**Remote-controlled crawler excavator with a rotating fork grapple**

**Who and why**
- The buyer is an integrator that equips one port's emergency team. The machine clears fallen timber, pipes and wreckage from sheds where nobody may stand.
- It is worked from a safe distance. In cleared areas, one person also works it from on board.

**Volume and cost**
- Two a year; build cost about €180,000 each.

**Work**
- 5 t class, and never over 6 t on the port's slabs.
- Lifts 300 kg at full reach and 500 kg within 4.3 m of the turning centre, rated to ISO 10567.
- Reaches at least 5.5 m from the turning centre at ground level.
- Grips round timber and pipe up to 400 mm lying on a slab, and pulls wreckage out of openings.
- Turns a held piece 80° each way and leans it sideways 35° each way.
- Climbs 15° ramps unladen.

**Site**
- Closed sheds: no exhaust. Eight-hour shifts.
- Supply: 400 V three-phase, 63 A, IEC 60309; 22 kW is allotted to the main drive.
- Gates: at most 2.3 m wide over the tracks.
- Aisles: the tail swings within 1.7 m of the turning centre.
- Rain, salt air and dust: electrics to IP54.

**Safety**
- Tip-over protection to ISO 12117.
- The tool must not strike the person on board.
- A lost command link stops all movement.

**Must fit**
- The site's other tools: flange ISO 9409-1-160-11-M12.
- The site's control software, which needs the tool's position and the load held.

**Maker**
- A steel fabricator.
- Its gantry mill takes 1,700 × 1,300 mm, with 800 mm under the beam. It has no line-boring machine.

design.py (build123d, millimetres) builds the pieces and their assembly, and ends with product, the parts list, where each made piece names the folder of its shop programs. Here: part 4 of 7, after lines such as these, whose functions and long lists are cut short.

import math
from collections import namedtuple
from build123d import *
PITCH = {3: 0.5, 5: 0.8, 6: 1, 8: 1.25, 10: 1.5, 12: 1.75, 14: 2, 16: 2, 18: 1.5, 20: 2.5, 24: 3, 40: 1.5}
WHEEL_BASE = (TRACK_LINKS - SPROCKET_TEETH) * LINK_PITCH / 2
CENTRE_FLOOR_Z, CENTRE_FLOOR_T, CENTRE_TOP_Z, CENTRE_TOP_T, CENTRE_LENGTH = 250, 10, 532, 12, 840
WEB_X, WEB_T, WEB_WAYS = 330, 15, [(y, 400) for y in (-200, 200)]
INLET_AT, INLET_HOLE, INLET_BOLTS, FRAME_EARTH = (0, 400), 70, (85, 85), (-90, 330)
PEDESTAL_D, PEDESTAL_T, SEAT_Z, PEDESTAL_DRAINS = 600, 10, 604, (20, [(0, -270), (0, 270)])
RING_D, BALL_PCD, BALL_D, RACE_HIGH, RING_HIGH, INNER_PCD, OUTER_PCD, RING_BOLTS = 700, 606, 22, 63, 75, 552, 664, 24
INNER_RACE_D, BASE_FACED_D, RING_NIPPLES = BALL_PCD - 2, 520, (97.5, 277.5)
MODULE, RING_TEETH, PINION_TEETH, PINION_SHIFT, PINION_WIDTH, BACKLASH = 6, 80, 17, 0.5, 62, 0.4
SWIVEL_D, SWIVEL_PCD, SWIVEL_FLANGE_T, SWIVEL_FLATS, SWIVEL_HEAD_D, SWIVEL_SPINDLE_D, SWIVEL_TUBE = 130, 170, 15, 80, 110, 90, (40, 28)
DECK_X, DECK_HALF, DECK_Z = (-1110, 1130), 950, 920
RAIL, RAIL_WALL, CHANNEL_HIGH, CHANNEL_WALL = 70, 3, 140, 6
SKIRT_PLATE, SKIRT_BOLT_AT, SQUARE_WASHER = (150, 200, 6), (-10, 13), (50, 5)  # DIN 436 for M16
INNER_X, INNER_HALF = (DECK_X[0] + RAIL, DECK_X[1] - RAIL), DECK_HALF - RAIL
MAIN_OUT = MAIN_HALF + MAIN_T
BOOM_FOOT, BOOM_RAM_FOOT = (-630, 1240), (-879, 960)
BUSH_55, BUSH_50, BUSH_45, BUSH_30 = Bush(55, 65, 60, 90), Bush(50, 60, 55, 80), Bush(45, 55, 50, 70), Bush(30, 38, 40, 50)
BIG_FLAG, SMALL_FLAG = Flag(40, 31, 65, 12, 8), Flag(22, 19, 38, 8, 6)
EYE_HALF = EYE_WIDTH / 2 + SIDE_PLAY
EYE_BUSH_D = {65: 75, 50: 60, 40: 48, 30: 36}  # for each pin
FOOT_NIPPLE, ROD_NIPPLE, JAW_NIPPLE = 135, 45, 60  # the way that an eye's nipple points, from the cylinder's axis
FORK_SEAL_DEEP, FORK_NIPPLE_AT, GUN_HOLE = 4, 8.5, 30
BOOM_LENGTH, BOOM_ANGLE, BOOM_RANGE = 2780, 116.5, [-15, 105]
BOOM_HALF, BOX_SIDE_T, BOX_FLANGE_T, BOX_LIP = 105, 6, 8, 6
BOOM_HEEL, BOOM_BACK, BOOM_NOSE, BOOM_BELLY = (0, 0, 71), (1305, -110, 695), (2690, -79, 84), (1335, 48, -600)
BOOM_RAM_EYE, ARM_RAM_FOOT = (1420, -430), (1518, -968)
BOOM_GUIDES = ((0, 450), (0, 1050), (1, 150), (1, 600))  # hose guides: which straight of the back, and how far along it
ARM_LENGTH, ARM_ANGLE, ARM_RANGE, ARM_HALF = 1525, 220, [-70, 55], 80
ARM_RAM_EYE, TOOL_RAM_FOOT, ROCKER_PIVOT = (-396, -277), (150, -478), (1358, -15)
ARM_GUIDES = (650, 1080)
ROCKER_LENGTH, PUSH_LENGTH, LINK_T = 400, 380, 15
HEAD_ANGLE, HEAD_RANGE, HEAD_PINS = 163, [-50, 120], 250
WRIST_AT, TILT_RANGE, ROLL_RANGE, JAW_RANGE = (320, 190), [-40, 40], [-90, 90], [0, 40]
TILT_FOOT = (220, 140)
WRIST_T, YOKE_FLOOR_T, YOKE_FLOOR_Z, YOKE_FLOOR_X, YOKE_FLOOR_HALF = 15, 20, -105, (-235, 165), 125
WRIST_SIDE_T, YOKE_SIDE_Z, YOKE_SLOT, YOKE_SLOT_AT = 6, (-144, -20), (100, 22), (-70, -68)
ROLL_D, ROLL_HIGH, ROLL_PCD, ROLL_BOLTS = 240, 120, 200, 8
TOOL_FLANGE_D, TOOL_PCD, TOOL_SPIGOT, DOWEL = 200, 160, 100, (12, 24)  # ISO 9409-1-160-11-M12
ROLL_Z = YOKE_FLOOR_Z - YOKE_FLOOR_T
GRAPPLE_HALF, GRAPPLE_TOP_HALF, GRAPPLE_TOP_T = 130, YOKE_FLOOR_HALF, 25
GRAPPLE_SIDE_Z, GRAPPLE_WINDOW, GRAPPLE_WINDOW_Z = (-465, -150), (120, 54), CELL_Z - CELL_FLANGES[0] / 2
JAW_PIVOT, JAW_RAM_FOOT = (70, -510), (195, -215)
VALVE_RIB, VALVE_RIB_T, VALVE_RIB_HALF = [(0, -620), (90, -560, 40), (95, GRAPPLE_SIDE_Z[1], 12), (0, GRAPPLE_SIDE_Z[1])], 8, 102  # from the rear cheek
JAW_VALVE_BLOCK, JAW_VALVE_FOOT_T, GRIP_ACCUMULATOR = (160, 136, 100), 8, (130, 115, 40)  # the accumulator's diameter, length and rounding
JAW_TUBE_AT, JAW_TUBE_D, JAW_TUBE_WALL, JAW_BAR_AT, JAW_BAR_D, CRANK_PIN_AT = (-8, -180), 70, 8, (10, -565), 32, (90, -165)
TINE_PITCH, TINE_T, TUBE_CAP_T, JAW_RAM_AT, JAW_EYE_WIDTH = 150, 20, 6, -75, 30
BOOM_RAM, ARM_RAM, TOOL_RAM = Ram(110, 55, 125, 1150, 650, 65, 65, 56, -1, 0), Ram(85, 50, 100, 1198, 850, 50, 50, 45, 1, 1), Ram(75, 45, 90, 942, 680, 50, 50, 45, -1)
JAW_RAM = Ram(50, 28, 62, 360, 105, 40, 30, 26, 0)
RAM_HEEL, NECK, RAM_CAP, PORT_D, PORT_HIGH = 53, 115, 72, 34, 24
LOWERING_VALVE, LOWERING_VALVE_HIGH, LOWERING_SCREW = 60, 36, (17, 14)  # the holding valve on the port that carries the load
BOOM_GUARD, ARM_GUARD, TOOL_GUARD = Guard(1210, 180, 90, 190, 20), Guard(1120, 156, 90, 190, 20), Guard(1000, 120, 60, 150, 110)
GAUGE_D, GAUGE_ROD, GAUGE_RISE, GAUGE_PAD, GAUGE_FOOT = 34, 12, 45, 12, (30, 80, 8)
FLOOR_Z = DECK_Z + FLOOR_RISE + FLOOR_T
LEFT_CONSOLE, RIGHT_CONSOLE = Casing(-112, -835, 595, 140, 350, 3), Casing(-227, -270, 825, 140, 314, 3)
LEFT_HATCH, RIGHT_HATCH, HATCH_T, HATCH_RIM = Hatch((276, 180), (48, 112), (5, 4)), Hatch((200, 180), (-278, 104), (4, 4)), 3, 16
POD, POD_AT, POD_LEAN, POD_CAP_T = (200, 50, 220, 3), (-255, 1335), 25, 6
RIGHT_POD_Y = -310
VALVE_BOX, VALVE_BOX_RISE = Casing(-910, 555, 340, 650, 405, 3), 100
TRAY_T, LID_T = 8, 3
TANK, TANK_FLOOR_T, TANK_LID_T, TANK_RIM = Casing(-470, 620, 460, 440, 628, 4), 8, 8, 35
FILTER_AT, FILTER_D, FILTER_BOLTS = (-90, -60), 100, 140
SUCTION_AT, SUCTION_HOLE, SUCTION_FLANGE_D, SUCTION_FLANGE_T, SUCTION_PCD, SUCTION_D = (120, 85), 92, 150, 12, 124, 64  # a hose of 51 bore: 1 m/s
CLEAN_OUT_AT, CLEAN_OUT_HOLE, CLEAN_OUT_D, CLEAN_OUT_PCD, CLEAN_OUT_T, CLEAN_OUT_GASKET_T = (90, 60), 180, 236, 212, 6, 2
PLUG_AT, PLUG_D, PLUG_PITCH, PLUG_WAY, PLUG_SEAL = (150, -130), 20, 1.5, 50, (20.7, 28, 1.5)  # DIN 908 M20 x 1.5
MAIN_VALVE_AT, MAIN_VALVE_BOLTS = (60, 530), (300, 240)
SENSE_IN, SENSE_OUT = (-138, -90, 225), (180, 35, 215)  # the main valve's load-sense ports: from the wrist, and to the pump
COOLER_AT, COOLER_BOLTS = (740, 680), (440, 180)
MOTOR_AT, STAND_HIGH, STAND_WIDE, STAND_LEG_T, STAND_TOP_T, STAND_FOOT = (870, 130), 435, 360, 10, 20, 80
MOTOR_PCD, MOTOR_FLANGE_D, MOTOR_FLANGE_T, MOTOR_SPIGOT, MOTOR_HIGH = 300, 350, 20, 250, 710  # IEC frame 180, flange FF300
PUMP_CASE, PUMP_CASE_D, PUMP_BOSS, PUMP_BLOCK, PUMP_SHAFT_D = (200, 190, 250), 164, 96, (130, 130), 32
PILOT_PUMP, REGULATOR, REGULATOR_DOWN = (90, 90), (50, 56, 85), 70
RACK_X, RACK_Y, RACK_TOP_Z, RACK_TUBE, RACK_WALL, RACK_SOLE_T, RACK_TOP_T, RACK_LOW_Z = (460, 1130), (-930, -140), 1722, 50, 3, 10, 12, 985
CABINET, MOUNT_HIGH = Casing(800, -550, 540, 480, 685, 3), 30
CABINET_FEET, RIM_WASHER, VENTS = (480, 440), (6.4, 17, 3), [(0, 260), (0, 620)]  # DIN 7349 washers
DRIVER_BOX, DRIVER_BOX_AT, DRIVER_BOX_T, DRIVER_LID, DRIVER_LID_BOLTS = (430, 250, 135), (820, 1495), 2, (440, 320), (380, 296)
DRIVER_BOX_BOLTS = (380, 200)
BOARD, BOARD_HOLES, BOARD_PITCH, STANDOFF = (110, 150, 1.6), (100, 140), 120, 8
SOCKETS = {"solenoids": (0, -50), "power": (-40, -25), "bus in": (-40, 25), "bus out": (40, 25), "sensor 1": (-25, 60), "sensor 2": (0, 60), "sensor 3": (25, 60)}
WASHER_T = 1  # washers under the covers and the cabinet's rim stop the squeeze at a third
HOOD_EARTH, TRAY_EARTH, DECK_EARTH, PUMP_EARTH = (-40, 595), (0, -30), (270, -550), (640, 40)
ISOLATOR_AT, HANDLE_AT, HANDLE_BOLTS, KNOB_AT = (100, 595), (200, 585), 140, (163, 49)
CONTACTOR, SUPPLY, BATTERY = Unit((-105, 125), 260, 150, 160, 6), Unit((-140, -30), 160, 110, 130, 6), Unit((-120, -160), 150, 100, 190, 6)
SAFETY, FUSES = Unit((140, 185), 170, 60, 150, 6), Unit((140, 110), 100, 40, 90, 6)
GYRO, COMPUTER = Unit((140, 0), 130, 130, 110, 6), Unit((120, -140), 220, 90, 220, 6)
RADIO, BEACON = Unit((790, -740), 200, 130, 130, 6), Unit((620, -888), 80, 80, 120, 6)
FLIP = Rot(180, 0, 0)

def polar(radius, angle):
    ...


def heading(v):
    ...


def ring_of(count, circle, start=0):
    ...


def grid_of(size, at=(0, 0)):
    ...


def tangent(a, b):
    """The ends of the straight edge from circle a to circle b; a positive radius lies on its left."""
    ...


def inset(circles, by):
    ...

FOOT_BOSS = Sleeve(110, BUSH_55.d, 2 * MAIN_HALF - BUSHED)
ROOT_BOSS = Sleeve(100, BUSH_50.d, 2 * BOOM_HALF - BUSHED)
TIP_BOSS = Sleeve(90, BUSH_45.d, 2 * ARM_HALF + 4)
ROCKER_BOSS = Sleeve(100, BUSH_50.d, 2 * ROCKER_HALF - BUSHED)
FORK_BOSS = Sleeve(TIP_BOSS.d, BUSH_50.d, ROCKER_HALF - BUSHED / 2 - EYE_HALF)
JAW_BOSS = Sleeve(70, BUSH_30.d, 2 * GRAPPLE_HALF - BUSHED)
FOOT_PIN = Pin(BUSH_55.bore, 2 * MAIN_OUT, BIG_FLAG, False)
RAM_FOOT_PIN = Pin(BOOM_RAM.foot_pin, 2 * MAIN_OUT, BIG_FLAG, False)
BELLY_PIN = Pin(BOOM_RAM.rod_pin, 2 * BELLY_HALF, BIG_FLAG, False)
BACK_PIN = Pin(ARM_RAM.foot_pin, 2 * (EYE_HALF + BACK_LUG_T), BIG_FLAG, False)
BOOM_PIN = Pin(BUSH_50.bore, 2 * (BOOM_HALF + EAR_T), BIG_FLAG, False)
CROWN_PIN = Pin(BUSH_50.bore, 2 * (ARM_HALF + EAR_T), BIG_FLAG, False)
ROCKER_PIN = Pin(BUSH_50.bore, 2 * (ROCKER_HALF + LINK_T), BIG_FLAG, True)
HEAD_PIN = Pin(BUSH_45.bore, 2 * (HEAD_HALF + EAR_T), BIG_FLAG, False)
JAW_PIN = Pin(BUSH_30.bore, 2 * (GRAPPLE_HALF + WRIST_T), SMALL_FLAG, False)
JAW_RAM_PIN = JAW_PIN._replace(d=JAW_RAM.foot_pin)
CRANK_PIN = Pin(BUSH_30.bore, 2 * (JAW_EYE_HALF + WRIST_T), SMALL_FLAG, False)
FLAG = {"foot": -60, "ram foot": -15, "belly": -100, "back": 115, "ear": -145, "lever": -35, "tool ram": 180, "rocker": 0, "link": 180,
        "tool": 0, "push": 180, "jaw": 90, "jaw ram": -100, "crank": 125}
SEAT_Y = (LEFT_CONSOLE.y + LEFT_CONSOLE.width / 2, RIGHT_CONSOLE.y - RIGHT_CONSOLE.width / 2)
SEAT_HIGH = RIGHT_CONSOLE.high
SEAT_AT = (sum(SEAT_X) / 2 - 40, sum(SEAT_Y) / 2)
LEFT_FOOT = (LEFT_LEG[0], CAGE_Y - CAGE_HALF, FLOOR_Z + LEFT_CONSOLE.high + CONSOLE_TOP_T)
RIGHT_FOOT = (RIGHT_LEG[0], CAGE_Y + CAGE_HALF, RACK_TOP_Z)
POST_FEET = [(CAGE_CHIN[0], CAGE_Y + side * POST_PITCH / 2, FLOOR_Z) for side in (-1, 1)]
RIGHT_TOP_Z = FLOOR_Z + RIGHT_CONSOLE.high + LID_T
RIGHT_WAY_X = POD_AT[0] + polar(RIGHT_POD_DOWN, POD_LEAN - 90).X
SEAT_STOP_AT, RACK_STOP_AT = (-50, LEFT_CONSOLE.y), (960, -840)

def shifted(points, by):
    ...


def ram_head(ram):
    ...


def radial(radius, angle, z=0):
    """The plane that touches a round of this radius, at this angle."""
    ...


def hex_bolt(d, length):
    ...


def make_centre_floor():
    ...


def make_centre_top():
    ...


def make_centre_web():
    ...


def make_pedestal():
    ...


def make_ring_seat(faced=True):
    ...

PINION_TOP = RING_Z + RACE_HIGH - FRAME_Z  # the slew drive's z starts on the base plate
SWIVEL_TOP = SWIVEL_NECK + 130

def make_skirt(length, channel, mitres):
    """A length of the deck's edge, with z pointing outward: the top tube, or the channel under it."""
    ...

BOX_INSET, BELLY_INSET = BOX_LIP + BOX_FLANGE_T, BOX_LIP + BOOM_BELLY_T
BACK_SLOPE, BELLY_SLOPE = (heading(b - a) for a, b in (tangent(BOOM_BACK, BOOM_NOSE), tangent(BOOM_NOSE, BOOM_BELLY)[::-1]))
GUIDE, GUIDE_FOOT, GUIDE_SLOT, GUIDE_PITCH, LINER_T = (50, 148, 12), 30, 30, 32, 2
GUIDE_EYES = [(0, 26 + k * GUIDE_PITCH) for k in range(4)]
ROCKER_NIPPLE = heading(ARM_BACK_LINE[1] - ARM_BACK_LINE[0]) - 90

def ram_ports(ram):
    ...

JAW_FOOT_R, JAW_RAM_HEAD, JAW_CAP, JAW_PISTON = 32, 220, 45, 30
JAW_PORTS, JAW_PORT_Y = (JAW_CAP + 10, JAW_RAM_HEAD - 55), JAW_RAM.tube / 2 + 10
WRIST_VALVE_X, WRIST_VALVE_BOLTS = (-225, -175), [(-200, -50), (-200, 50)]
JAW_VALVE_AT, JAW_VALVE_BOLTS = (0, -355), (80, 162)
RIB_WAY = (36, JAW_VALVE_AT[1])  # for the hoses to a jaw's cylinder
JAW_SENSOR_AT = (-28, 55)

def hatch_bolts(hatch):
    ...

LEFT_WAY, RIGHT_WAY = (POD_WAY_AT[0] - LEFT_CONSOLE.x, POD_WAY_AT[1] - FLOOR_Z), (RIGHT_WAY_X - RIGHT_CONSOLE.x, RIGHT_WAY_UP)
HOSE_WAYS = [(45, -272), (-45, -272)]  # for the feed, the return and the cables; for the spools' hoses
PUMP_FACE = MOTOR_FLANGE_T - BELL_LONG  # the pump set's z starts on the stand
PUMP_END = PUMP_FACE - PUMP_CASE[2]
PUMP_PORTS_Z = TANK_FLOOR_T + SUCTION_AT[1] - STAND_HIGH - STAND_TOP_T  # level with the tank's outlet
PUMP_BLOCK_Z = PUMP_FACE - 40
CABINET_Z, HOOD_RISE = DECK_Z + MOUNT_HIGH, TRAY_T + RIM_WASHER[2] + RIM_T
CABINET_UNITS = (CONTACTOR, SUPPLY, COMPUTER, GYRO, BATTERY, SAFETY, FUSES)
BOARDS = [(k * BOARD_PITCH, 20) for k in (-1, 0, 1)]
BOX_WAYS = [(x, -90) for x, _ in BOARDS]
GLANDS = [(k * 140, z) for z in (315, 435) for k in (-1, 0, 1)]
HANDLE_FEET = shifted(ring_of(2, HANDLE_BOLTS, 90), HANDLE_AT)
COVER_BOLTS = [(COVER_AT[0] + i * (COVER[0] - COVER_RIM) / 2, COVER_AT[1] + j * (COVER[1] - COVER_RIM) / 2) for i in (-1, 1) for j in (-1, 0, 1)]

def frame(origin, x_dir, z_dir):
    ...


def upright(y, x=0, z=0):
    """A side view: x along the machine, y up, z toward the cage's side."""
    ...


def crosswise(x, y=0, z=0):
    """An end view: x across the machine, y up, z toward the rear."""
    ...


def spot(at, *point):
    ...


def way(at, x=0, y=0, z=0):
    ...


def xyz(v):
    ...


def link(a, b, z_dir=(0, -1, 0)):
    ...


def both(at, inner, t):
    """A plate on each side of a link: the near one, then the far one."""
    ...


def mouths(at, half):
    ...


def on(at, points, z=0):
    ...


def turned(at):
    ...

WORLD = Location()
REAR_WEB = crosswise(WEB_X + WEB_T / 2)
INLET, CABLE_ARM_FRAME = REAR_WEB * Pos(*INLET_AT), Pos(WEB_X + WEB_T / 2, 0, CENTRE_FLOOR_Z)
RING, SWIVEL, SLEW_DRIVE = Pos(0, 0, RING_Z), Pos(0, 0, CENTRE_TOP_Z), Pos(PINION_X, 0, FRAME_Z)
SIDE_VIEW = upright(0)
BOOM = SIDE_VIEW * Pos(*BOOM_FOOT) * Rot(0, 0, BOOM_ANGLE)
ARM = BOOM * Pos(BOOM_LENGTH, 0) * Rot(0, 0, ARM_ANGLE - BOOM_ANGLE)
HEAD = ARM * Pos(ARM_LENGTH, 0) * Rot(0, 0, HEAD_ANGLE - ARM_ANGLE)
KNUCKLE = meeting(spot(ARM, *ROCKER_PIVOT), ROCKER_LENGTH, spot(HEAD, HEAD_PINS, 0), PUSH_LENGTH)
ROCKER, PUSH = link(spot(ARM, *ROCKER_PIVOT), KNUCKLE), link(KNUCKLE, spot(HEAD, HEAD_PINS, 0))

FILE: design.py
WRIST = HEAD * frame((*WRIST_AT, 0), (1, 0, 0), (0, -1, 0))
GRAPPLES = [at * crosswise(0) for at in turned(WRIST)]
JAWS = [at * Pos(*JAW_PIVOT) for at in GRAPPLES]

Cylinder_set = namedtuple("Cylinder_set", "ram guard foot eye")


def cylinder_set(ram, guard, a, b, z_dir):
    return Cylinder_set(ram, guard, link(a, b, z_dir), frame(b, b - a, z_dir))


RAMS = {"Boom": cylinder_set(BOOM_RAM, BOOM_GUARD, spot(SIDE_VIEW, *BOOM_RAM_FOOT), spot(BOOM, *BOOM_RAM_EYE), (0, -1, 0)),
        "Arm": cylinder_set(ARM_RAM, ARM_GUARD, spot(BOOM, *ARM_RAM_FOOT), spot(ARM, *ARM_RAM_EYE), (0, 1, 0)),
        "Tool": cylinder_set(TOOL_RAM, TOOL_GUARD, spot(ARM, *TOOL_RAM_FOOT), KNUCKLE, (0, 1, 0))}
JAW_RAMS = [cylinder_set(JAW_RAM, None, spot(at, *JAW_RAM_FOOT, JAW_RAM_AT), spot(jaw, *CRANK_PIN_AT, JAW_RAM_AT), way(at, z=1)) for at, jaw in zip(GRAPPLES, JAWS)]


def pin_at(pin, at, point, flag, flip=WORLD):
    return at * Pos(*point) * Rot(0, 0, FLAG[flag]) * flip * Pos(0, 0, pin.length / 2)


# The two pins in the deck draw out on the side away from the cage
PINS = {"Foot pin": (FOOT_PIN, [pin_at(FOOT_PIN, SIDE_VIEW, BOOM_FOOT, "foot", FLIP)]),
        "Cylinder foot pin": (RAM_FOOT_PIN, [pin_at(RAM_FOOT_PIN, SIDE_VIEW, BOOM_RAM_FOOT, "ram foot", FLIP)]),
        "Belly pin": (BELLY_PIN, [pin_at(BELLY_PIN, BOOM, BOOM_RAM_EYE, "belly")]),
        "Boom pin": (BOOM_PIN, [pin_at(BOOM_PIN, BOOM, (BOOM_LENGTH, 0), "ear")]),
        "Crown pin": (CROWN_PIN, [pin_at(CROWN_PIN, ARM, ARM_RAM_EYE, "lever"), pin_at(CROWN_PIN, ARM, TOOL_RAM_FOOT, "tool ram")]),
        "Back pin": (BACK_PIN, [pin_at(BACK_PIN, BOOM, ARM_RAM_FOOT, "back")]),
        "Rocker pin": (ROCKER_PIN, [pin_at(ROCKER_PIN, ROCKER, (0, 0), "rocker"), pin_at(ROCKER_PIN, ROCKER, (ROCKER_LENGTH, 0), "link")]),
        "Head pin": (HEAD_PIN, [pin_at(HEAD_PIN, HEAD, (0, 0), "tool"), pin_at(HEAD_PIN, HEAD, (HEAD_PINS, 0), "push")]),
        "Jaw pin": (JAW_PIN, [pin_at(JAW_PIN, at, JAW_PIVOT, "jaw") for at in GRAPPLES]),
        "Jaw cylinder pin": (JAW_RAM_PIN, [pin_at(JAW_RAM_PIN, at, JAW_RAM_FOOT, "jaw ram") for at in GRAPPLES]),
        "Crank pin": (CRANK_PIN, [pin_at(CRANK_PIN, at, (*CRANK_PIN_AT, JAW_RAM_AT), "crank", FLIP) for at in JAWS])}
FLAGGED = {flag: [(f"{name}-{k}", at) for name, (pin, places) in PINS.items() if pin.flag == flag for k, at in enumerate(places, 1)] for flag in (BIG_FLAG, SMALL_FLAG)}
PIN_ENDS = [at * Pos(0, 0, -ROCKER_PIN.length) * FLIP for at in PINS["Rocker pin"][1]]
PINION = SLEW_DRIVE * Pos(0, 0, PINION_TOP - PINION_WIDTH)

# Each boss's x points to its grease nipple
TIP_FRAMES = [ARM * Pos(ARM_LENGTH, 0), PUSH * Pos(PUSH_LENGTH, 0) * Rot(0, 0, 90)]
FOOT_FRAME, ROOT_FRAME = BOOM * Rot(0, 0, 150), ARM * Rot(0, 0, 140)
ROCKER_FRAME, FORK_FRAMES = ARM * Pos(*ROCKER_PIVOT) * Rot(0, 0, ROCKER_NIPPLE), mouths(PUSH * Rot(0, 0, 180), EYE_HALF)
FORK_MOUTHS = mouths(PUSH, EYE_HALF + FORK_BOSS.length)
# Each bush, with the copy that it is pressed into
SEATS = {BUSH_55: [("Foot boss-1", at) for at in mouths(BOOM, FOOT_BOSS.length / 2)],
         BUSH_50: [*[("Root boss-1", at) for at in mouths(ARM, ROOT_BOSS.length / 2)],
                   *[("Rocker boss-1", at) for at in mouths(ROCKER, ROCKER_BOSS.length / 2)],
                   *[(f"Fork boss-{k}", at) for k, at in enumerate(FORK_MOUTHS, 1)]],
         BUSH_45: [(f"Tip boss-{k}", at) for k, boss in enumerate(TIP_FRAMES, 1) for at in mouths(boss, TIP_BOSS.length / 2)],
         BUSH_30: [(f"Jaw boss-{k}", at) for k, jaw in enumerate(JAWS, 1) for at in mouths(jaw, JAW_BOSS.length / 2)]}
# Each cylinder eye: its copy, place, pin, radius, and the way that its nipple points
EYES = [*[eye for name, c in RAMS.items() for eye in ((f"{name} barrel-1", c.foot, c.ram.foot_pin, c.ram.eye_r, FOOT_NIPPLE),
                                                      (f"{name} rod eye-1", c.eye, c.ram.rod_pin, c.ram.eye_r, ROD_NIPPLE))],
        *[eye for k, c in enumerate(JAW_RAMS, 1) for eye in ((f"Jaw barrel-{k}", c.foot, c.ram.foot_pin, JAW_FOOT_R, 180 - JAW_NIPPLE),
                                                             (f"Jaw rod-{k}", c.eye, c.ram.rod_pin, c.ram.eye_r, JAW_NIPPLE))]]
# Small parts, each with the copy that holds it
HELD = {f"Eye bush {d}": [(host, at * Rot(0, 0, angle)) for host, at, pin_d, _, angle in EYES if pin_d == d] for d in EYE_BUSH_D}
HELD["Grease nipple"] = [
    *[(f"{name}-{k}", at * crosswise(boss.d / 2)) for name, boss, places in (
        ("Foot boss", FOOT_BOSS, [FOOT_FRAME]), ("Root boss", ROOT_BOSS, [ROOT_FRAME]), ("Rocker boss", ROCKER_BOSS, [ROCKER_FRAME]), ("Tip boss", TIP_BOSS, TIP_FRAMES),
        ("Fork boss", FORK_BOSS, [at * Pos(0, 0, FORK_NIPPLE_AT) for at in FORK_FRAMES]), ("Jaw boss", JAW_BOSS, JAWS)) for k, at in enumerate(places, 1)],
    *[(host, at * radial(r, angle).location) for host, at, _, r, angle in EYES],
    *[("Outer race-1", RING * radial(RING_D / 2, angle, RING_HIGH / 2).location) for angle in RING_NIPPLES]]

BACK_LINES = [tangent(*inset(pair, BOX_LIP)) for pair in ((BOOM_HEEL, BOOM_BACK), (BOOM_BACK, BOOM_NOSE))]
BACK_FRAMES = [BOOM * Pos(a) * Rot(0, 0, heading(b - a)) for a, b in BACK_LINES]
GUIDE_Z = BOOM_HALF - BOX_SIDE_T - GUIDE_FOOT / 2 - 1
BOOM_GUIDE_FRAMES = [BACK_FRAMES[k] * frame((x, 0, side * GUIDE_Z), (0, 0, 1), (1, 0, 0)) for side in (1, -1) for k, x in BOOM_GUIDES]
ARM_GUIDE_FRAMES = [ARM * frame((x, -10, side * (ARM_HALF + GUIDE[0] / 2)), (0, 0, 1), (1, 0, 0)) for side in (1, -1) for x in ARM_GUIDES]
NOSE = BOOM * Pos(*BOOM_NOSE[:2]) * Rot(0, 0, BACK_SLOPE) * Pos(0, BOX_INSET - BOOM_NOSE[2])

SKIRT_Z = {False: DECK_Z - RAIL / 2, True: DECK_Z - RAIL - CHANNEL_HIGH / 2}
SKIRTS = {"Front": (INNER_HALF - MAIN_OUT, 1, [((INNER_X[0], side * MAIN_OUT), (0, side, 0), (-1, 0, 0)) for side in (-1, 1)]),
          "Side": (INNER_X[1] - INNER_X[0], 2, [((INNER_X[0], side * INNER_HALF), (1, 0, 0), (0, side, 0)) for side in (-1, 1)]),
          "Rear": (2 * INNER_HALF, 2, [((INNER_X[1], -INNER_HALF), (0, 1, 0), (1, 0, 0))])}

NEAR_SKIRT, FAR_SKIRT = (crosswise(DECK_X[0] - SKIRT_PLATE[2], side * (MAIN_OUT + SKIRT_PLATE[0] / 2), DECK_Z - (RAIL + CHANNEL_HIGH) / 2) for side in (-1, 1))
SKIRT_BOLT = NEAR_SKIRT * Pos(*SKIRT_BOLT_AT) * FLIP


def skirt(name, channel):
    length, mitres, places = SKIRTS[name]
    return make_skirt(length, channel, mitres), [frame((*at, SKIRT_Z[channel]), along, out) for at, along, out in places]


def stood(casing, z):
    return Pos(casing.x, casing.y, z)


DECK = Pos(0, 0, DECK_Z)
FLOOR = Pos(0, 0, FLOOR_Z)
HATCH_FRAME = upright(LEFT_CONSOLE.y - LEFT_CONSOLE.width / 2, LEFT_CONSOLE.x, FLOOR_Z)
FRONT_HATCH_FRAME = upright(SEAT_Y[1], RIGHT_CONSOLE.x, FLOOR_Z)
PODS = [Pos(POD_AT[0], y, POD_AT[1]) * Rot(0, -POD_LEAN, 0) * Pos(0, 0, POD[2] / 2) for y in (LEFT_CONSOLE.y - (LEFT_CONSOLE.width + POD[1]) / 2, RIGHT_POD_Y)]
LEVER_WAYS = [HATCH_FRAME * Pos(*LEFT_WAY, -LEFT_CONSOLE.t) * FLIP, FRONT_HATCH_FRAME * Pos(*RIGHT_WAY), Pos(RIGHT_WAY_X, RIGHT_POD_Y, RIGHT_TOP_Z - LID_T) * FLIP]
SEAT = Pos(*SEAT_AT, FLOOR_Z + SEAT_HIGH)
STOPS = [Pos(*SEAT_STOP_AT, LEFT_FOOT[2]), Pos(*RACK_STOP_AT, RACK_TOP_Z)]
CAGE_FEET = [Pos(*LEFT_FOOT), Pos(*RIGHT_FOOT), *[Pos(*at) * Rot(0, 0, 90) for at in POST_FEET]]
VALVE_FRAME, TANK_FRAME, CABINET_FRAME = stood(VALVE_BOX, DECK_Z + VALVE_BOX_RISE), stood(TANK, DECK_Z), stood(CABINET, CABINET_Z)
VALVE_HOOD, CABINET_HOOD = VALVE_FRAME * Pos(0, 0, TRAY_T), CABINET_FRAME * Pos(0, 0, HOOD_RISE)
TANK_TOP = TANK_FLOOR_T + TANK.high
FILTER = TANK_FRAME * Pos(*FILTER_AT, TANK_TOP + TANK_LID_T) * Rot(0, 0, 90)
CLEAN_OUT, PLUG = TANK_FRAME * Pos(*CLEAN_OUT_AT, TANK_TOP + TANK_LID_T), TANK_FRAME * Pos(*PLUG_AT) * FLIP
SUCTION = TANK_FRAME * crosswise(TANK.length / 2, 0, TANK_FLOOR_T) * Pos(*SUCTION_AT, SUCTION_FLANGE_T)
MAIN_VALVE, COOLER, STAND = DECK * Pos(*MAIN_VALVE_AT), DECK * Pos(*COOLER_AT), DECK * Pos(*MOTOR_AT)
PUMP = STAND * Pos(0, 0, STAND_HIGH + STAND_TOP_T)
MOTOR = PUMP * Pos(0, 0, MOTOR_FLANGE_T)
UNITS = {unit: CABINET_FRAME * Pos(*unit.at, TRAY_T) for unit in CABINET_UNITS}
BOX = upright(CABINET.y - CABINET.width / 2, *DRIVER_BOX_AT)
BOX_LID = BOX * Pos(0, 0, DRIVER_BOX[2] + WASHER_T)
CABINET_REAR, CABINET_FRONT = (at * crosswise(CABINET.length / 2) for at in turned(CABINET_HOOD))
ISOLATOR, EARTH_STUD = CABINET_REAR * Pos(*ISOLATOR_AT), CABINET_REAR * Pos(*HOOD_EARTH) * FLIP
EARTH_POINTS = [REAR_WEB * Pos(*FRAME_EARTH, -WEB_T) * FLIP, CABINET_FRAME * Pos(*TRAY_EARTH, TRAY_T), *on(DECK, [DECK_EARTH, PUMP_EARTH])]
FRAME_EARTH_BOLT, *EARTH_BOLTS = [at * Pos(0, 0, WASHER_T) for at in EARTH_POINTS]
GLAND_FRAMES, VENT_FRAMES = on(CABINET_FRONT, GLANDS), on(turned(CABINET_HOOD)[1] * upright(-CABINET.width / 2), VENTS)
RADIO_FRAME, BEACON_FRAME = Pos(*RADIO.at, RACK_TOP_Z), Pos(*BEACON.at, RACK_TOP_Z)
HELD["Panel nut"] = [(host, at * FLIP) for host, places in (
    ("Left console wall-1", on(HATCH_FRAME, hatch_bolts(LEFT_HATCH), -LEFT_CONSOLE.t)),
    ("Right console wall-1", on(FRONT_HATCH_FRAME, hatch_bolts(RIGHT_HATCH), -RIGHT_CONSOLE.t)),
    ("Cabinet wall-1", on(BOX, grid_of(DRIVER_BOX_BOLTS), -CABINET.t) + on(CABINET_REAR, grid_of(INLET_BOLTS, ISOLATOR_AT) + COVER_BOLTS, -CABINET.t)),
    ("Cabinet front-1", on(CABINET_FRONT, HANDLE_FEET, -CABINET.t))) for at in places]
BOARD_POSTS = [p for at in BOARDS for p in grid_of(BOARD_HOLES, at)]
RACK_HIGH_Z = RACK_TOP_Z - RACK_TOP_T - RACK_TUBE / 2
JAW_VALVE = GRAPPLES[0] * Pos(*JAW_VALVE_AT, -GRAPPLE_HALF - WRIST_T) * FLIP
WRIST_SIDES = both(WRIST * SIDE_VIEW, YOKE_FLOOR_HALF, WRIST_SIDE_T)
VALVE_RIBS = both(turned(WRIST)[1] * upright(0, GRAPPLE_HALF + WRIST_T), VALVE_RIB_HALF, VALVE_RIB_T)
UP_FROM_RAM = Rot(-90, 0, 0)  # turns z toward the guard


# ======== Hoses and cables

def lead(d, *runs, finish="black rubber"):
    """A hose or cable. Each run is a body and the corners of the way on it."""
    marks, through = [(body, Vector(*p)) for body, *points in runs for p in points], []
    for k, (body, p) in enumerate(marks):
        before, after = p - marks[max(k - 1, 0)][1], marks[min(k + 1, len(marks) - 1)][1] - p
        if k in (0, len(marks) - 1):
            through.append([body, xyz(p), xyz((before + after).normalized())])
            continue
        room = min(before.length * (0.98 if k == 1 else 0.49), after.length * (0.98 if k == len(marks) - 2 else 0.49))
        cut = min(room, max(10 * d * math.tan(math.radians(before.get_angle(after) / 2)), d))
        through += [[body, xyz(p + v.normalized() * side * cut), xyz(v.normalized())] for side, v in ((-1, before), (1, after))]
    return {"d": d, "finish": finish, "through": [[body, [round(c, 1) for c in p], direction] for body, p, direction in through]}


def spots(at, *points):
    return [spot(at, *p) for p in points]


def in_bundle(points, place):
    u, v = place
    return [Vector(*p) + Vector(u + v, u, v) for p in points]


def alongside(points, place):
    """The way of one hose in a bundle, in which it keeps its place round the bends."""
    points = [Vector(*p) for p in points]
    ways = [(b - a).normalized() for a, b in zip(points, points[1:])]
    offset = Plane((0, 0, 0), z_dir=ways[0]).from_local_coords(place)
    corners = [points[0] + offset]
    for p, a, b in zip(points[1:], ways, ways[1:]):
        corner = offset - a * (offset.dot(a + b) / a.dot(a + b))
        corners.append(p + corner)
        offset = corner - b * corner.dot(b)
    return corners + [points[-1] + offset]


def guided(guides, lane, place=(0, 0)):
    return [spot(at, place[0], GUIDE_EYES[lane][1] + place[1], z) for at in guides for z in (-50, 50)]


def over_boom(side, lane, place=(0, 0), to_end=True):
    """Through the guides on the boom's back, and outside the lugs at its bend. Side 1 is the cage's."""
    guides = BOOM_GUIDE_FRAMES[:4] if side > 0 else BOOM_GUIDE_FRAMES[4:]
    radius = BOOM_BACK[2] + GUIDE_EYES[lane][1] + place[1]
    bend = [spot(BOOM, *tuple(Vector(*BOOM_BACK[:2]) + polar(radius, a))[:2], side * GUIDE_Z + place[0]) for a in range(-120, -60, 13)]
    return guided(guides[:2], lane, place) + (bend + guided(guides[2:], lane, place) if to_end else bend[:2])


def up_boom(side, lane, place=(0, 0)):
    """The loop that hangs between the main plates, and pays out as the boom is lowered."""
    step, y = GUIDE_EYES[lane][1] + place[1], place[0] - side * GUIDE_Z
    x, top, bottom = -93 - step, 1135 + step + 15 * side, 850 + step
    return [(x, LOOP_Y, top), (x, y, top), (x, y, bottom), (step - 470, y, bottom)]


def round_elbow(side, lane, place=(0, 0)):
    """The loop beside the arm's pin: its half on the boom, and its half on the arm."""
    radius, z = 170 + GUIDE_EYES[lane][1] + place[1], side * 135 + place[0]
    return ([spot(BOOM, BOOM_LENGTH - 250, -radius - 120, z * 0.75), spot(BOOM, BOOM_LENGTH + 150, -radius, z)], [spot(ARM, 170, -radius + 40, z)])


def valve_port(section, upper, side=-1):
    return spot(MAIN_VALVE, -138 + 46 * section, side * 90, 90 + 90 * upper)


def from_valve(section, upper, y):
    p = valve_port(section, upper)
    return [p, (p.X, y, p.Z)]


def to_port(c, k, *before):
    """Along a cylinder's barrel to the side of its k-th port."""
    z, x = c.ram.port_side * (c.ram.tube / 2 + PORT_HIGH / 2), ram_ports(c.ram)[k]
    last = (Vector(*before[-1][:2]) - Vector(x, 0)).normalized()
    reach = LOWERING_VALVE / 2 / max(abs(last.X), abs(last.Y)) if k == c.ram.lowering_port else PORT_D / 2
    return [spot(c.foot, *p, z) for p in (*before, tuple(Vector(x, 0) + last * reach)[:2])]


def from_cap(section):
    """From the tee on the cap that moves this spool to lower."""
    return spots(MAIN_VALVE, (-138 + 46 * section, -19, 280), (-138 + 46 * section, -165, 280))


def to_lowering_valve(c, *before):
    x, z = ram_ports(c.ram)[c.ram.lowering_port] + 15, c.ram.port_side * (c.ram.tube / 2 + LOWERING_VALVE_HIGH - 7)
    return [spot(c.foot, *p, z) for p in (*before, (x, -LOWERING_VALVE / 2 - 45), (x, -LOWERING_VALVE / 2))]


def to_gauge(c, *before):
    return spots(c.foot, *before, (ram_head(c.ram) - c.ram.stroke - 110, c.ram.tube / 2 + GAUGE_RISE, 0))


def on_top(unit, x=0, y=0, rise=90):
    return spots(UNITS[unit], (x, y, unit.high), (x, y, unit.high + rise))


def from_board(k, socket, place):
    """From a board's socket through the hole under it into the cabinet."""
    (x, y), (u, v) = shifted([SOCKETS[socket]], BOARDS[k])[0], shifted([place], BOX_WAYS[k])[0]
    return spots(BOX, (x, y, STANDOFF + BOARD[2]), (x, y, 100), (u, v, 100), (u, v, -90))


def from_safety(k):
    """From the safety controller's k-th sensor plug."""
    return on_top(SAFETY, 12 * k - 72, 22, 85 + 9 * k)


def out_of_cabinet(gland, place, y_end=0):
    """Through a gland, down behind the station and across the deck."""
    (_, y, z), (x, foot) = GLAND_FRAMES[gland].position, RISERS[gland]
    return in_bundle([(640, y, z), (x, y, z), (x, foot, DECK_Z + 30), (x, y_end, DECK_Z + 30)], place)


def to_tank(k):
    """Up the tank's side, and round its lid to one of the three drain ports in the return filter's head."""
    head, out = spot(FILTER, 0, 0, 32), polar(1, -36 - 15 * k)
    corner = head + out * ((DRAIN_Y - TANK_RIM - head.Y) / out.Y)
    return [(corner.X, DRAIN_Y, DRAIN_Z), corner, head + out * FILTER_D / 2]


def to_jaw(k, port):
    """From the divider through the rib and round the cheek's edge to a port of this jaw's cylinder."""
    side, y, z = (1, -1)[k], RIB_WAY[1] + (7, -7)[port], -GRAPPLE_HALF - WRIST_T - RIB_WAY[0]
    return [("grapple", *spots(GRAPPLES[0], (side * JAW_VALVE_BLOCK[0] / 2, y, z), (side * 255, y, z))),
            (f"jaw {k + 1} barrel", *spots(JAW_RAMS[k].foot, (JAW_PORTS[port], JAW_PORT_Y + 35, 0), (JAW_PORTS[port], JAW_PORT_Y, 0)))]


def into_valve_box(place, z, *end):
    """Under the box and up through its tray, to the manifold's end face or down on to one of its units."""
    x, y, _ = spot(VALVE_FRAME, *shifted([place], HOSE_WAYS[0])[0])
    last = [(VALVE_BOX.x, VALVE_BOX.y + end[0], z), spot(VALVE_FRAME, 0, end[0], TRAY_T + end[1])] if end else [(x, MANIFOLD_END, z)]
    return [(x + 250, y + 70, DECK_Z + 22), (x, y, DECK_Z + 22), (x, y, z), *last]


def to_spool(k, place):
    """One of the twelve pilot hoses, from a spool's cap along the tank and up through the valve box's tray."""
    cap = spot(MAIN_VALVE, -92 + 46 * (k // 2), 18 * (k % 2) - 9, 330)
    x, y, _ = spot(VALVE_FRAME, *HOSE_WAYS[1])
    bundle = alongside([(-230, 372, 1320), (-705, 372, 1320), (-705, 372, 955), (-880, 372, 955), (x, y, 955), (x, y, 1105), (x, MANIFOLD_END, 1105)], place)
    return [cap, (cap.X, cap.Y, bundle[0].Z), (cap.X, bundle[0].Y, bundle[0].Z), *bundle[1:]]


def to_wrist(side, lane, place=(0, 0), body="yoke"):
    """The runs from the boom's foot to the slack loop behind the head."""
    on_boom, on_arm = round_elbow(side, lane, place)
    z, step = side * 150 + place[0], 24 * lane + place[1]
    return [("boom", *over_boom(side, lane, place), *on_boom),
            ("arm", *on_arm, *guided(ARM_GUIDE_FRAMES[:2] if side > 0 else ARM_GUIDE_FRAMES[2:], lane, place), spot(ARM, 1290, 30 - step, z), spot(ARM, 1480, 130 - step, z)),
            (body, spot(HEAD, step - 90, 230 - step, z))]


def from_wrist_valve(y, z, out, start=0):
    """From a port in the valve bank's rear face."""
    return spots(WRIST, (WRIST_VALVE_X[0] - start, y, z), (WRIST_VALVE_X[0] - out, y, z))


UPPER = "upper body"
MAIN, SMALL, DRAIN, WRIST_HOSE, PILOT, COIL, SIGNAL = 20, 14, 12, 10, 8, 9, 6  # diameters
LOOP_Y, DRAIN_Y, DRAIN_Z, MANIFOLD_END = 230, 335, 985, VALVE_BOX.y - 210
RISERS = {1: (320, -550), 2: (350, -690), 4: (385, -350), 5: (270, -690)}  # where each gland's cables come down to the deck
UPPER_PORTS, LOWER_PORTS, ROLL_PORTS = YOKE_FLOOR_Z + 58, YOKE_FLOOR_Z + 33, ROLL_Z - 12
BUNDLE, PILOT_BUNDLE = ring_of(6, 19), ring_of(3, 15) + ring_of(9, 39)
PALE, EARTH = "#d9cfa6 rubber", "#7fb522 rubber"

HOSES = [
    # Suction, pressure, cooler, return and pilot supply
    lead(SUCTION_D, (UPPER, spot(SUCTION, 0, 0, 110), spot(SUCTION, 0, 0, 628), *spots(PUMP, (-470, 0, PUMP_PORTS_Z), (-PUMP_CASE[0] / 2 - 30, 0, PUMP_PORTS_Z)))),
    lead(26, (UPPER, *spots(PUMP, (0, PUMP_CASE[1] / 2, PUMP_PORTS_Z), (0, 310, PUMP_PORTS_Z)), (520, 440, 1100), (380, 530, 1100), spot(MAIN_VALVE, 160, 0, 180))),
    lead(26, (UPPER, valve_port(6, 1, 1), (198, 710, 1100), spot(COOLER, -230, 30, 180))),
    lead(26, (UPPER, spot(COOLER, -230, 30, 420), (100, 710, 1340), (-130, 560, 1596), spot(FILTER, 0, -70, 32))),
    lead(12, (UPPER, spot(PUMP, -39, 22, PUMP_END - 50), (780, 190, 891), (720, 190, 945), (470, 200, 942), (470, 345, 942), *into_valve_box((-18, 10), 1075))),
    # Load sense: from the wrist's bank to the main valve's shuttles, and from there to the pump's regulator, which keeps 20 bar over it
    lead(PILOT, (UPPER, *spots(MAIN_VALVE, SENSE_IN, (SENSE_IN[0], -190, SENSE_IN[2])), *up_boom(1, 1, (0, 8))), *to_wrist(1, 1, (0, 8)),
         ("yoke", *from_wrist_valve(30, UPPER_PORTS, 80)[::-1])),
    lead(PILOT, (UPPER, *spots(MAIN_VALVE, SENSE_OUT, (310, *SENSE_OUT[1:])), (560, 300, 1150),
                 *spots(PUMP, (-290, 0, PUMP_FACE - REGULATOR_DOWN), (-PUMP_CASE[0] / 2 - REGULATOR[0], 0, PUMP_FACE - REGULATOR_DOWN)))),
    # Case drains of the pump and, by way of the swivel, of the slew and travel motors; the pilot return
    lead(DRAIN, (UPPER, *spots(PUMP, (0, PUMP_CASE[1] / 2, PUMP_BLOCK_Z - 10), (0, 220, PUMP_BLOCK_Z - 10)), (340, DRAIN_Y, 1065), (260, DRAIN_Y, DRAIN_Z), *to_tank(0))),
    lead(DRAIN, (UPPER, (SWIVEL_HEAD_D / 2, 0, 800), (105, 0, 800), (105, 0, DRAIN_Z + 30), (105, DRAIN_Y - 15, DRAIN_Z + 15), *to_tank(1))),
    lead(DRAIN, (UPPER, spot(SLEW_DRIVE, -44, -44, 280), (124, -78, 1000), (124, -78, 800), (48, -27, 800))),
    *[lead(DRAIN, ("undercarriage", (46, side * 46, 445), (200, side * 228, 400), (480, side * 228, 400), (760, side * 495, 285), (WHEEL_BASE / 2 - 45, side * 495, 285)))
      for side in (-1, 1)],
    lead(DRAIN, (UPPER, *to_tank(2)[::-1], *into_valve_box((-16, -12), 1110))),
    *[lead(DRAIN, (UPPER, *to_spool(k, place))) for k, place in enumerate(PILOT_BUNDLE)],

    # Slew motor
    *[lead(MAIN, (UPPER, *from_valve(6, k, 300), *spots(SLEW_DRIVE, (40 * k - 20, 170, 352), (40 * k - 20, 55, 352)))) for k in (0, 1)],
    # Travel motors, ending on each side of the swivel
    *[lead(MAIN, (UPPER, *from_valve(4 + n, k, 350 - 40 * k), (30 * n - 15, 300 - 40 * k, 775 + 30 * k), (30 * n - 15, SWIVEL_FLATS / 2, 775 + 30 * k))) for n in (0, 1) for k in (0, 1)],
    *[lead(MAIN, ("undercarriage", (46, side * 46, 425 + 40 * k), (200, side * 200, 385 + 30 * k), (480, side * 200, 385 + 30 * k), (760, side * 495, 265 + 40 * k),
                  (WHEEL_BASE / 2 - 45, side * 495, 265 + 40 * k))) for side in (-1, 1) for k in (0, 1)],
    # Boom cylinder, with an arch of slack behind the tower web
    *[lead(MAIN, (UPPER, *from_valve(3, k, 385 - 40 * k), (-265 - 30 * k, 280, 820),
                  *[(x, 30 * k - 15, z) for x, z in ((-265 - 30 * k, 820), (-265 - 30 * k, 1060), (-540, 1060), (-540, 910), (-700, 910))]),
           ("boom barrel", *to_port(RAMS["Boom"], k, *before))) for k, before in enumerate(([(40, -110)], [(130, -85), (400, 0)]))],
    # Arm cylinder
    *[lead(MAIN, (UPPER, *from_valve(2, k, 360), *up_boom(-1, 3 - k)), ("boom", *over_boom(-1, 3 - k, to_end=False)),
           ("arm barrel", *to_port(RAMS["Arm"], k, *before))) for k, before in enumerate(([(0, -75)], [(120, -90), (450, 0)]))],
    # Pilot oil for the lowering valves of boom and arm
    lead(PILOT, (UPPER, *from_cap(3), (60, 365, 1150), (-280, 280, 845), (-280, 36, 845), (-280, 36, 1060), (-540, 36, 1060), (-540, 36, 910), (-700, 36, 910)),
         ("boom barrel", *to_lowering_valve(RAMS["Boom"]))),
    lead(PILOT, (UPPER, *from_cap(2), *up_boom(-1, 1, (-8, 1))), ("boom", *over_boom(-1, 1, (-8, 1), False)),
         ("arm barrel", spot(RAMS["Arm"].foot, 200, -125, 68), *to_lowering_valve(RAMS["Arm"], (450, -75)))),
    # Tool cylinder
    *[lead(MAIN, (UPPER, *from_valve(1, k, 360), *up_boom(1, 3 - k)), ("boom", *over_boom(1, 3 - k), *round_elbow(1, 3 - k)[0]),
           ("arm", *round_elbow(1, 3 - k)[1], *guided(ARM_GUIDE_FRAMES[:1], 3 - k), *spots(ARM, (830 + 30 * k, -130 + 30 * k, 110), (830 + 30 * k, -310, 110))),
           ("tool barrel", *to_port(RAMS["Tool"], k, *before))) for k, before in enumerate(([(560, 0)], [(715, -45)]))],
    # The wrist's feed and return
    *[lead(SMALL, (UPPER, *from_valve(0, k, 360), *up_boom(1, k, (0, -5))), *to_wrist(1, k, (0, -5)),
           ("yoke", *from_wrist_valve(32 + 22 * k, LOWER_PORTS, 110 - 22 * k)[::-1])) for k in (0, 1)],
    # Tilt, roll and jaws
    *[lead(WRIST_HOSE, ("yoke", *from_wrist_valve(y, UPPER_PORTS, 50)), ("head", *spots(WRIST, (-285, y, 74), (-TILT_FOOT[0] / 2, y, 74)))) for y in (-60, 60)],
    *[lead(WRIST_HOSE, ("yoke", *from_wrist_valve(y, LOWER_PORTS, 45), *spots(WRIST, (WRIST_VALVE_X[0] - 45, y, ROLL_PORTS), (-ROLL_D / 2, y, ROLL_PORTS)))) for y in (-8, 8)],
    *[lead(WRIST_HOSE, ("yoke", *from_wrist_valve(-40 - 16 * k, LOWER_PORTS - 20, 90 - 16 * k), spot(WRIST, 16 * k - 315, -260, -150)),
           ("grapple", *spots(WRIST, (16 * k - 315, -240, -270), (16 * k - 315, -16 * k, -215)), *spots(JAW_VALVE, (-16 * k, -140, 60), (-16 * k, -JAW_VALVE_BLOCK[1] / 2, 60))))
      for k in (0, 1)],
    *[lead(PILOT, *to_jaw(k, port)) for k in (0, 1) for port in (0, 1)]]

WIRES = [
    # 400 V, each with its earth core: from the inlet up the swivel's tube, and from the slip ring over the isolator to the starter
    lead(22, ("undercarriage", spot(INLET, 0, 0, -45), (215, 0, 400), (150, 0, 285), (0, 0, 285), spot(SWIVEL, 0, 0, SWIVEL_TOP + 140))),
    lead(22, (UPPER, (46, -46, 985), (105, -105, 985), (440, -105, 985), (440, -105, 1400), *spots(GLAND_FRAMES[3], (0, 0, 150), (0, 0, -100)),
              *spots(ISOLATOR, (105, 0, -380), (105, 0, -24), (INLET_HOLE / 2 - 1, 0, -24)))),
    lead(22, (UPPER, spot(ISOLATOR, 0, 0, -45), *on_top(CONTACTOR, 80, 45, 442)[::-1])),
    lead(22, (UPPER, *on_top(CONTACTOR, 0, 15, 162), *spots(GLAND_FRAMES[0], (0, 0, 15), (0, 0, 180)), (400, 0, 1330), *spots(MOTOR, (-250, 0, 100), (-250, 0, 390)))),
    lead(10, (UPPER, *on_top(CONTACTOR, -35, -40, 70), *on_top(SUPPLY, 0, 30, 100)[::-1])),
    # Earth, on ring terminals, lock washers and bare metal: inlet to track frame, isolator to hood, hood to tray, tray to deck across the rubber mounts, deck to pump
    lead(8, ("undercarriage", *spots(INLET, (-22, 0, -45), (-22, 0, -100)), *spots(FRAME_EARTH_BOLT, (0, 0, 85), (0, 0, 5))), finish=EARTH),
    lead(8, (UPPER, *spots(ISOLATOR, (-22, 0, -45), (-22, 0, -100)), *spots(EARTH_STUD, (0, 0, 100), (0, 0, 16))), finish=EARTH),
    lead(8, (UPPER, *spots(EARTH_STUD, (0, 3, 12), (0, 60, 30), (0, 200, 255)), *spots(EARTH_BOLTS[0], (4, 0, 150), (4, 0, 5))), finish=EARTH),
    lead(8, (UPPER, *spots(EARTH_BOLTS[0], (-4, 0, 5), (-4, 0, 322)), out_of_cabinet(1, (0, 0))[0], *spots(EARTH_BOLTS[1], (0, 0, 360), (0, 0, 5))), finish=EARTH),
    lead(8, (UPPER, *spots(EARTH_BOLTS[2], (0, 0, 5), (0, 0, 95)), *spots(PUMP, (-170, -60, -310), (-PUMP_CASE[0] / 2, -40, -310))), finish=EARTH),
    # 24 V and data in the cabinet; the battery's lead passes the isolator's fourth pole, and the fan's the starter's auxiliary contact
    lead(8, (UPPER, *on_top(BATTERY, 50, 0, 380), *spots(ISOLATOR, (0, -24, -160), (0, -24, -45)))),
    lead(8, (UPPER, *spots(ISOLATOR, (0, 24, -45), (0, 24, -160)), *on_top(SUPPLY, 0, -35, 490)[::-1])),
    lead(8, (UPPER, *on_top(SUPPLY, 70, 30, 90), *on_top(FUSES, -40, -10, 130)[::-1])),
    lead(8, (UPPER, *on_top(FUSES, 40, -10, 190), *on_top(COMPUTER, 45, 20, 60)[::-1])),
    lead(8, (UPPER, *on_top(FUSES, 0, 0, 120), *on_top(SAFETY, 0, -22, 60)[::-1])),
    lead(7, (UPPER, *on_top(FUSES, -20, 10, 115), *on_top(CONTACTOR, 120, -5, 45)[::-1])),
    lead(SIGNAL, (UPPER, *on_top(SAFETY, -72, -10, 60), *on_top(CONTACTOR, 120, 35, 50)[::-1])),
    lead(SIGNAL, (UPPER, *on_top(SAFETY, 72, -10, 130), *on_top(COMPUTER, 82, 20, 60)[::-1])),
    lead(SIGNAL, (UPPER, *on_top(COMPUTER, 9, 20, 40), *on_top(GYRO, 0, -30, 150)[::-1])),
    *[lead(8, (UPPER, *from_board(k, "power", (-11, 0)), *on_top(SAFETY, 12 * k + 12, -10, 250)[::-1])) for k in range(3)],
    lead(SIGNAL, (UPPER, *from_board(0, "bus in", (0, 12)), *on_top(SAFETY, 48, -10, 220)[::-1])),
    *[lead(SIGNAL, (UPPER, *spots(BOX, *[(*shifted([SOCKETS[socket]], BOARDS[n])[0], z) for n, socket, heights in (
        (k, "bus out", (STANDOFF + BOARD[2], 60)), (k + 1, "bus in", (60, STANDOFF + BOARD[2]))) for z in heights]))) for k in (0, 1)],
    lead(SIGNAL, (UPPER, *from_board(2, "bus out", (0, 12)), *on_top(SAFETY, 60, -10, 220)[::-1])),
    # Stop buttons, radio, beacon, seat switch, levers, lock valve and fan
    lead(7, (UPPER, *on_top(SAFETY, -48, -10, 200), *out_of_cabinet(5, BUNDLE[3])[:2], (270, -835, 1390), *spots(STOPS[0], (200, 0, 35), (34, 0, 35)))),
    lead(7, (UPPER, *on_top(SAFETY, -48, 10, 200), *out_of_cabinet(4, BUNDLE[4])[:1], *in_bundle([(425, -550, 1400), (425, -826, 1750)], BUNDLE[4]), spot(STOPS[1], -34, 8, 27))),
    lead(8, (UPPER, *on_top(SAFETY, -36, 10, 210), *out_of_cabinet(4, BUNDLE[2])[:1], *in_bundle([(410, -550, 1400), (410, -700, 1780)], BUNDLE[2]),
             *spots(RADIO_FRAME, (-180, 30, 60), (-RADIO.length / 2, 30, 60))), finish=PALE),
    lead(SIGNAL, (UPPER, *on_top(SAFETY, 0, 10, 215), *out_of_cabinet(4, BUNDLE[3])[:1], *in_bundle([(445, -550, 1400), (445, -878, 1755)], BUNDLE[3]),
                  spot(BEACON_FRAME, -BEACON.length / 2, 0, 33))),
    lead(SIGNAL, (UPPER, *on_top(SAFETY, -36, -10, 190), *out_of_cabinet(5, BUNDLE[1])[:2], spot(SEAT, 288, -132, 75))),
    *[lead(SIGNAL, (UPPER, spot(pod, 0, 0, POD_CAP_T - 90), *to_seat, (x, y, 1100), (x, y, 950), *out_of_cabinet(5, place)[2::-1], *on_top(SAFETY, -24, row, 180)[::-1]))
      for pod, to_seat, x, y, place, row in (
        (PODS[0], [*spots(LEVER_WAYS[0], (0, 0, -28), (0, 0, 12), (0, 0, 55)), (-190, -830, 1100)], -190, -590, BUNDLE[4], -10),
        (PODS[1], [spot(LEVER_WAYS[2], 0, 0, -30), *spots(LEVER_WAYS[1], (0, 0, SEAT_Y[1] - RIGHT_POD_Y), (0, 0, 18))], -170, -510, BUNDLE[5], 10))],
    lead(7, (UPPER, *on_top(SAFETY, -12, 10, 170), *out_of_cabinet(1, BUNDLE[3], 370), *into_valve_box((0, -4), 1270, -140, 180))),
    lead(7, (UPPER, *on_top(CONTACTOR, 43, -40, 120), *out_of_cabinet(1, BUNDLE[5], 470), *spots(COOLER, (0, -220, 30), (0, -220, 250), (0, -150, 250)))),
    # Pilot solenoids, pressure sensors, slew encoder and stroke gauges
    *[lead(COIL, (UPPER, *from_board(k, "solenoids", (0, -10)), *out_of_cabinet(1, BUNDLE[k], 375), *into_valve_box((20 - 18 * k, 2 + 12 * k), 1122))) for k in (0, 1)],
    lead(SIGNAL, (UPPER, *from_board(1, "sensor 2", (9, 5)), *out_of_cabinet(4, BUNDLE[0], 495), *spots(MAIN_VALVE, (260, -35, 45), (200, -35, 45)))),
    lead(SIGNAL, (UPPER, *from_board(1, "sensor 3", (0, 2)), *out_of_cabinet(1, BUNDLE[4], 365), *into_valve_box((10, -16), 1290, 140, 160))),
    lead(SIGNAL, (UPPER, *on_top(SAFETY, -12, -10, 160), *out_of_cabinet(2, BUNDLE[0], -90), (95, -95, 950), (46, -46, 950))),
    lead(SIGNAL, (UPPER, *from_safety(0), *out_of_cabinet(2, BUNDLE[1], -92), (-20, -92, 945), (-100, -56, 945), (-230, -56, 945), (-560, -25, 925), (-700, -25, 925), (-800, -60, 890), (-960, -60, 890)),
         ("boom barrel", *to_gauge(RAMS["Boom"], (60, 105, 0)))),
    lead(SIGNAL, (UPPER, *from_safety(1), *out_of_cabinet(2, BUNDLE[2], LOOP_Y), *up_boom(-1, 1, (0, 7))), ("boom", *over_boom(-1, 1, (0, 7), False)),
         ("arm barrel", *to_gauge(RAMS["Arm"], (-110, -60, 10), (-90, 95, 0)))),
    lead(SIGNAL, (UPPER, *from_safety(2), *out_of_cabinet(2, BUNDLE[3], LOOP_Y), *up_boom(-1, 1, (0, -5))), ("boom", *over_boom(-1, 1, (0, -5)), *round_elbow(-1, 1)[0]),
         ("arm", *spots(ARM, (-20, -420, -125), (-20, -650, -125), (-20, -620, 0))), ("tool barrel", *to_gauge(RAMS["Tool"], (-60, 90, 0)))),
    # The wrist's solenoids, sensors and load cell
    lead(SIGNAL, (UPPER, *from_board(1, "sensor 1", (10, -4)), *out_of_cabinet(4, BUNDLE[5], LOOP_Y), *up_boom(-1, 1, (8, 1))), *to_wrist(-1, 1, (8, 1)),
         ("yoke", *from_wrist_valve(JAW_SENSOR_AT[0], YOKE_FLOOR_Z + JAW_SENSOR_AT[1], 100, 40)[::-1])),
    lead(COIL, (UPPER, *from_board(2, "solenoids", (0, -10)), *out_of_cabinet(1, BUNDLE[2], LOOP_Y), *up_boom(-1, 0, (0, 7))), *to_wrist(-1, 0, (0, 7)),
         ("yoke", *from_wrist_valve(-46, -12, 110, -5)[::-1])),
    lead(SIGNAL, (UPPER, *from_safety(3), *out_of_cabinet(2, BUNDLE[4], LOOP_Y), *up_boom(-1, 0, (-7, -3))), *to_wrist(-1, 0, (-7, -3), "head"),
         ("head", *spots(WRIST, (-310, -30, 10), (-275, -45, 84), (-TILT_FOOT[0] / 2, -45, 84)))),
    lead(SIGNAL, (UPPER, *from_safety(4), *out_of_cabinet(2, BUNDLE[5], LOOP_Y), *up_boom(-1, 0, (7, -3))), *to_wrist(-1, 0, (7, -3)),
         ("yoke", *spots(WRIST, (-330, -22, ROLL_PORTS), (2 - ROLL_D / 2, -22, ROLL_PORTS)))),
    lead(8, (UPPER, *from_safety(5), *out_of_cabinet(2, (0, 0), LOOP_Y), *up_boom(1, 0, (0, 8))), to_wrist(1, 0, (0, 8))[0],
         (*to_wrist(1, 0, (0, 8))[1][:-2], *spots(ARM, (1190, 200, 175), (1340, 200, 175), (1470, 160, 175))),
         ("head", *spots(WRIST, (-190, 160, 15), (-70, 135, 130), (130, 135, 130))),
         ("yoke", *spots(WRIST, (160, 142, 45), (-160, 142, 5), (-365, 148, -40), (-355, 148, -225), (-255, 148, -220), (-245, 148, -138))),
         ("grapple", *spots(WRIST, (0, 148, -138), (0, 148, GRAPPLE_WINDOW_Z), (0, TOOL_FLANGE_D / 2, GRAPPLE_WINDOW_Z))), finish=PALE)]

CABLES = HOSES + WIRES


# ======== Copies, and the steps that put them together

PLACED, BOLTS = {}, {}
UP, DOWN, NEAR, FAR, AHEAD, BEHIND = (Vector(*v) for v in ((0, 0, 1), (0, 0, -1), (0, -1, 0), (0, 1, 0), (-1, 0, 0), (1, 0, 0)))
SIDES = (("left", 1, NEAR), ("right", 2, FAR))


def placed(name, piece, places):
    """The copies of one piece; their places are kept for the order of assembly."""
    PLACED[name] = list(places)
    return [at * piece for at in PLACED[name]]


def bolts(name, d, length, places):
    BOLTS[name] = (d, length)
    return placed(name, hex_bolt(d, length), places)


def copies(*names):
    """A piece's name stands for all its copies."""
    return [copy for name in names for copy in ([f"{name}-{k + 1}" for k in range(len(PLACED[name]))] if name in PLACED else [name])]


def share(name, k, count=2):
    """The k-th of so many equal shares of a piece's copies."""
    size = len(PLACED[name]) // count
    return copies(name)[(k - 1) * size:k * size]


def place_of(copy):
    name, k = copy.rsplit("-", 1)
    return PLACED[name][int(k) - 1]


def put(direction, travel, *names):
    return [{"put": copies(*names), "from": xyz(direction), "travel": travel}]


def first(*names):
    return [{"put": copies(*names)}]


def axial(travel, *names):
    """Each copy comes in along its own axis; those that come the same way share a step."""
    ways = {}
    for copy in copies(*names):
        ways.setdefault(tuple(xyz(way(place_of(copy), z=1))), []).append(copy)
    return [step for direction, some in ways.items() for step in put(Vector(*direction), travel, *some)]


def screwed(*names):
    return axial(max(BOLTS[copy.rsplit("-", 1)[0]][1] for copy in copies(*names)) + 5, *names)


def singly(*names):
    return [step for copy in copies(*names) for step in screwed(copy)]


def paired(direction, travel, *names):
    """The first half of each piece's copies from this side, the second half from the other."""
    return [step for k, side in ((1, 1), (2, -1)) for name in names for step in put(direction * side, travel, *share(name, k))]


def group(name, *steps):
    return [{"group": name, "steps": sum(steps, [])}]


def fitted(built, direction, travel):
    """A group that is built aside and then put in."""
    return built + put(direction, travel, "@" + built[0]["group"])


def inside(*steps):
    return [copy for step in sum(steps, []) for copy in (inside(step["steps"]) if "group" in step else step["put"]) if copy[0] != "@"]


def bushes_in(*hosts):
    return [(host, f"Bush {bush.bore}-{k}", f"Dust seal {bush.bore}-{k}") for bush, seats in SEATS.items() for k, (host, _) in enumerate(seats, 1) if not hosts or host in hosts]


def bushed(*hosts):
    _, bushes, seals = zip(*bushes_in(*copies(*hosts)))
    return axial(70, *bushes) + axial(10, *seals)


def held_by(name, *hosts):
    return [f"{name}-{k}" for k, (host, _) in enumerate(HELD[name], 1) if host in copies(*hosts)]


def greased(*hosts):
    """A cylinder's eyes get their bushes, and each host its nipple."""
    return axial(70, *[copy for d in EYE_BUSH_D for copy in held_by(f"Eye bush {d}", *hosts)]) + axial(12, *held_by("Grease nipple", *hosts))


def flag_of(pin):
    return next(f"{name}-{k}" for flag, name in ((BIG_FLAG, "Pin flag"), (SMALL_FLAG, "Small flag")) for k, (copy, _) in enumerate(FLAGGED[flag], 1) if copy == pin)


def pinned(pin):
    """The pin with its flag goes in, and one bolt keeps it."""
    flag, axis = flag_of(pin), way(place_of(pin), z=1)
    return fitted(group(pin.lower(), first(pin), put(axis, 20, flag)), axis, PINS[pin.rsplit("-", 1)[0]][0].length + 20) + screwed(flag.replace("-", " bolt-"))


def welds(host, *names):
    return [[a, b, "weld"] for a in copies(host) for b in copies(*names)]


def hinge(name, on_body, at, axis, moves=None, **more):
    return {"name": name, "type": "hinge", "on": on_body, "moves": moves or name, "at": xyz(at.position), "axis": xyz(axis), **more}


def tapped(d, depth, points, at=WORLD):
    """The tapped holes of a bought unit, from the face at down."""
    return [{"male": False, "d": d, "pitch": PITCH[d], "from": xyz(spot(at, *p, 0)), "to": xyz(spot(at, *p, -depth))} for p in points]


def stud(d, start, end, pitch=None):
    return [{"male": True, "d": d, "pitch": pitch or PITCH[d], "from": [0, 0, start], "to": [0, 0, end]}]


def nipple_hole(r, angle, z=0):
    return tapped(6, 7, [(0, 0)], radial(r, angle, z).location)


def bought(name, kg, finish, threads=(), material="steel"):
    return {"bought": name, "grams": round(1000 * kg), "material": material, "finish": finish, **({"threads": list(threads)} if threads else {})}


if __name__ == "__main__":
    boom, arm, tool = RAMS.values()
    assembly = Compound(children=[
        *placed("Centre floor", make_centre_floor(), [Pos(0, 0, CENTRE_FLOOR_Z - CENTRE_FLOOR_T)]),  # Centre floor
        *placed("Centre web", make_centre_web(), [crosswise(side * WEB_X - WEB_T / 2) for side in (-1, 1)]),  # Centre web
        *placed("Centre top", make_centre_top(), [WORLD]),  # Centre top
        *placed("Pedestal", make_pedestal(), [SWIVEL]),  # Pedestal
        *placed("Ring seat", make_ring_seat(), [Pos(0, 0, SEAT_Z)]),  # Ring seat
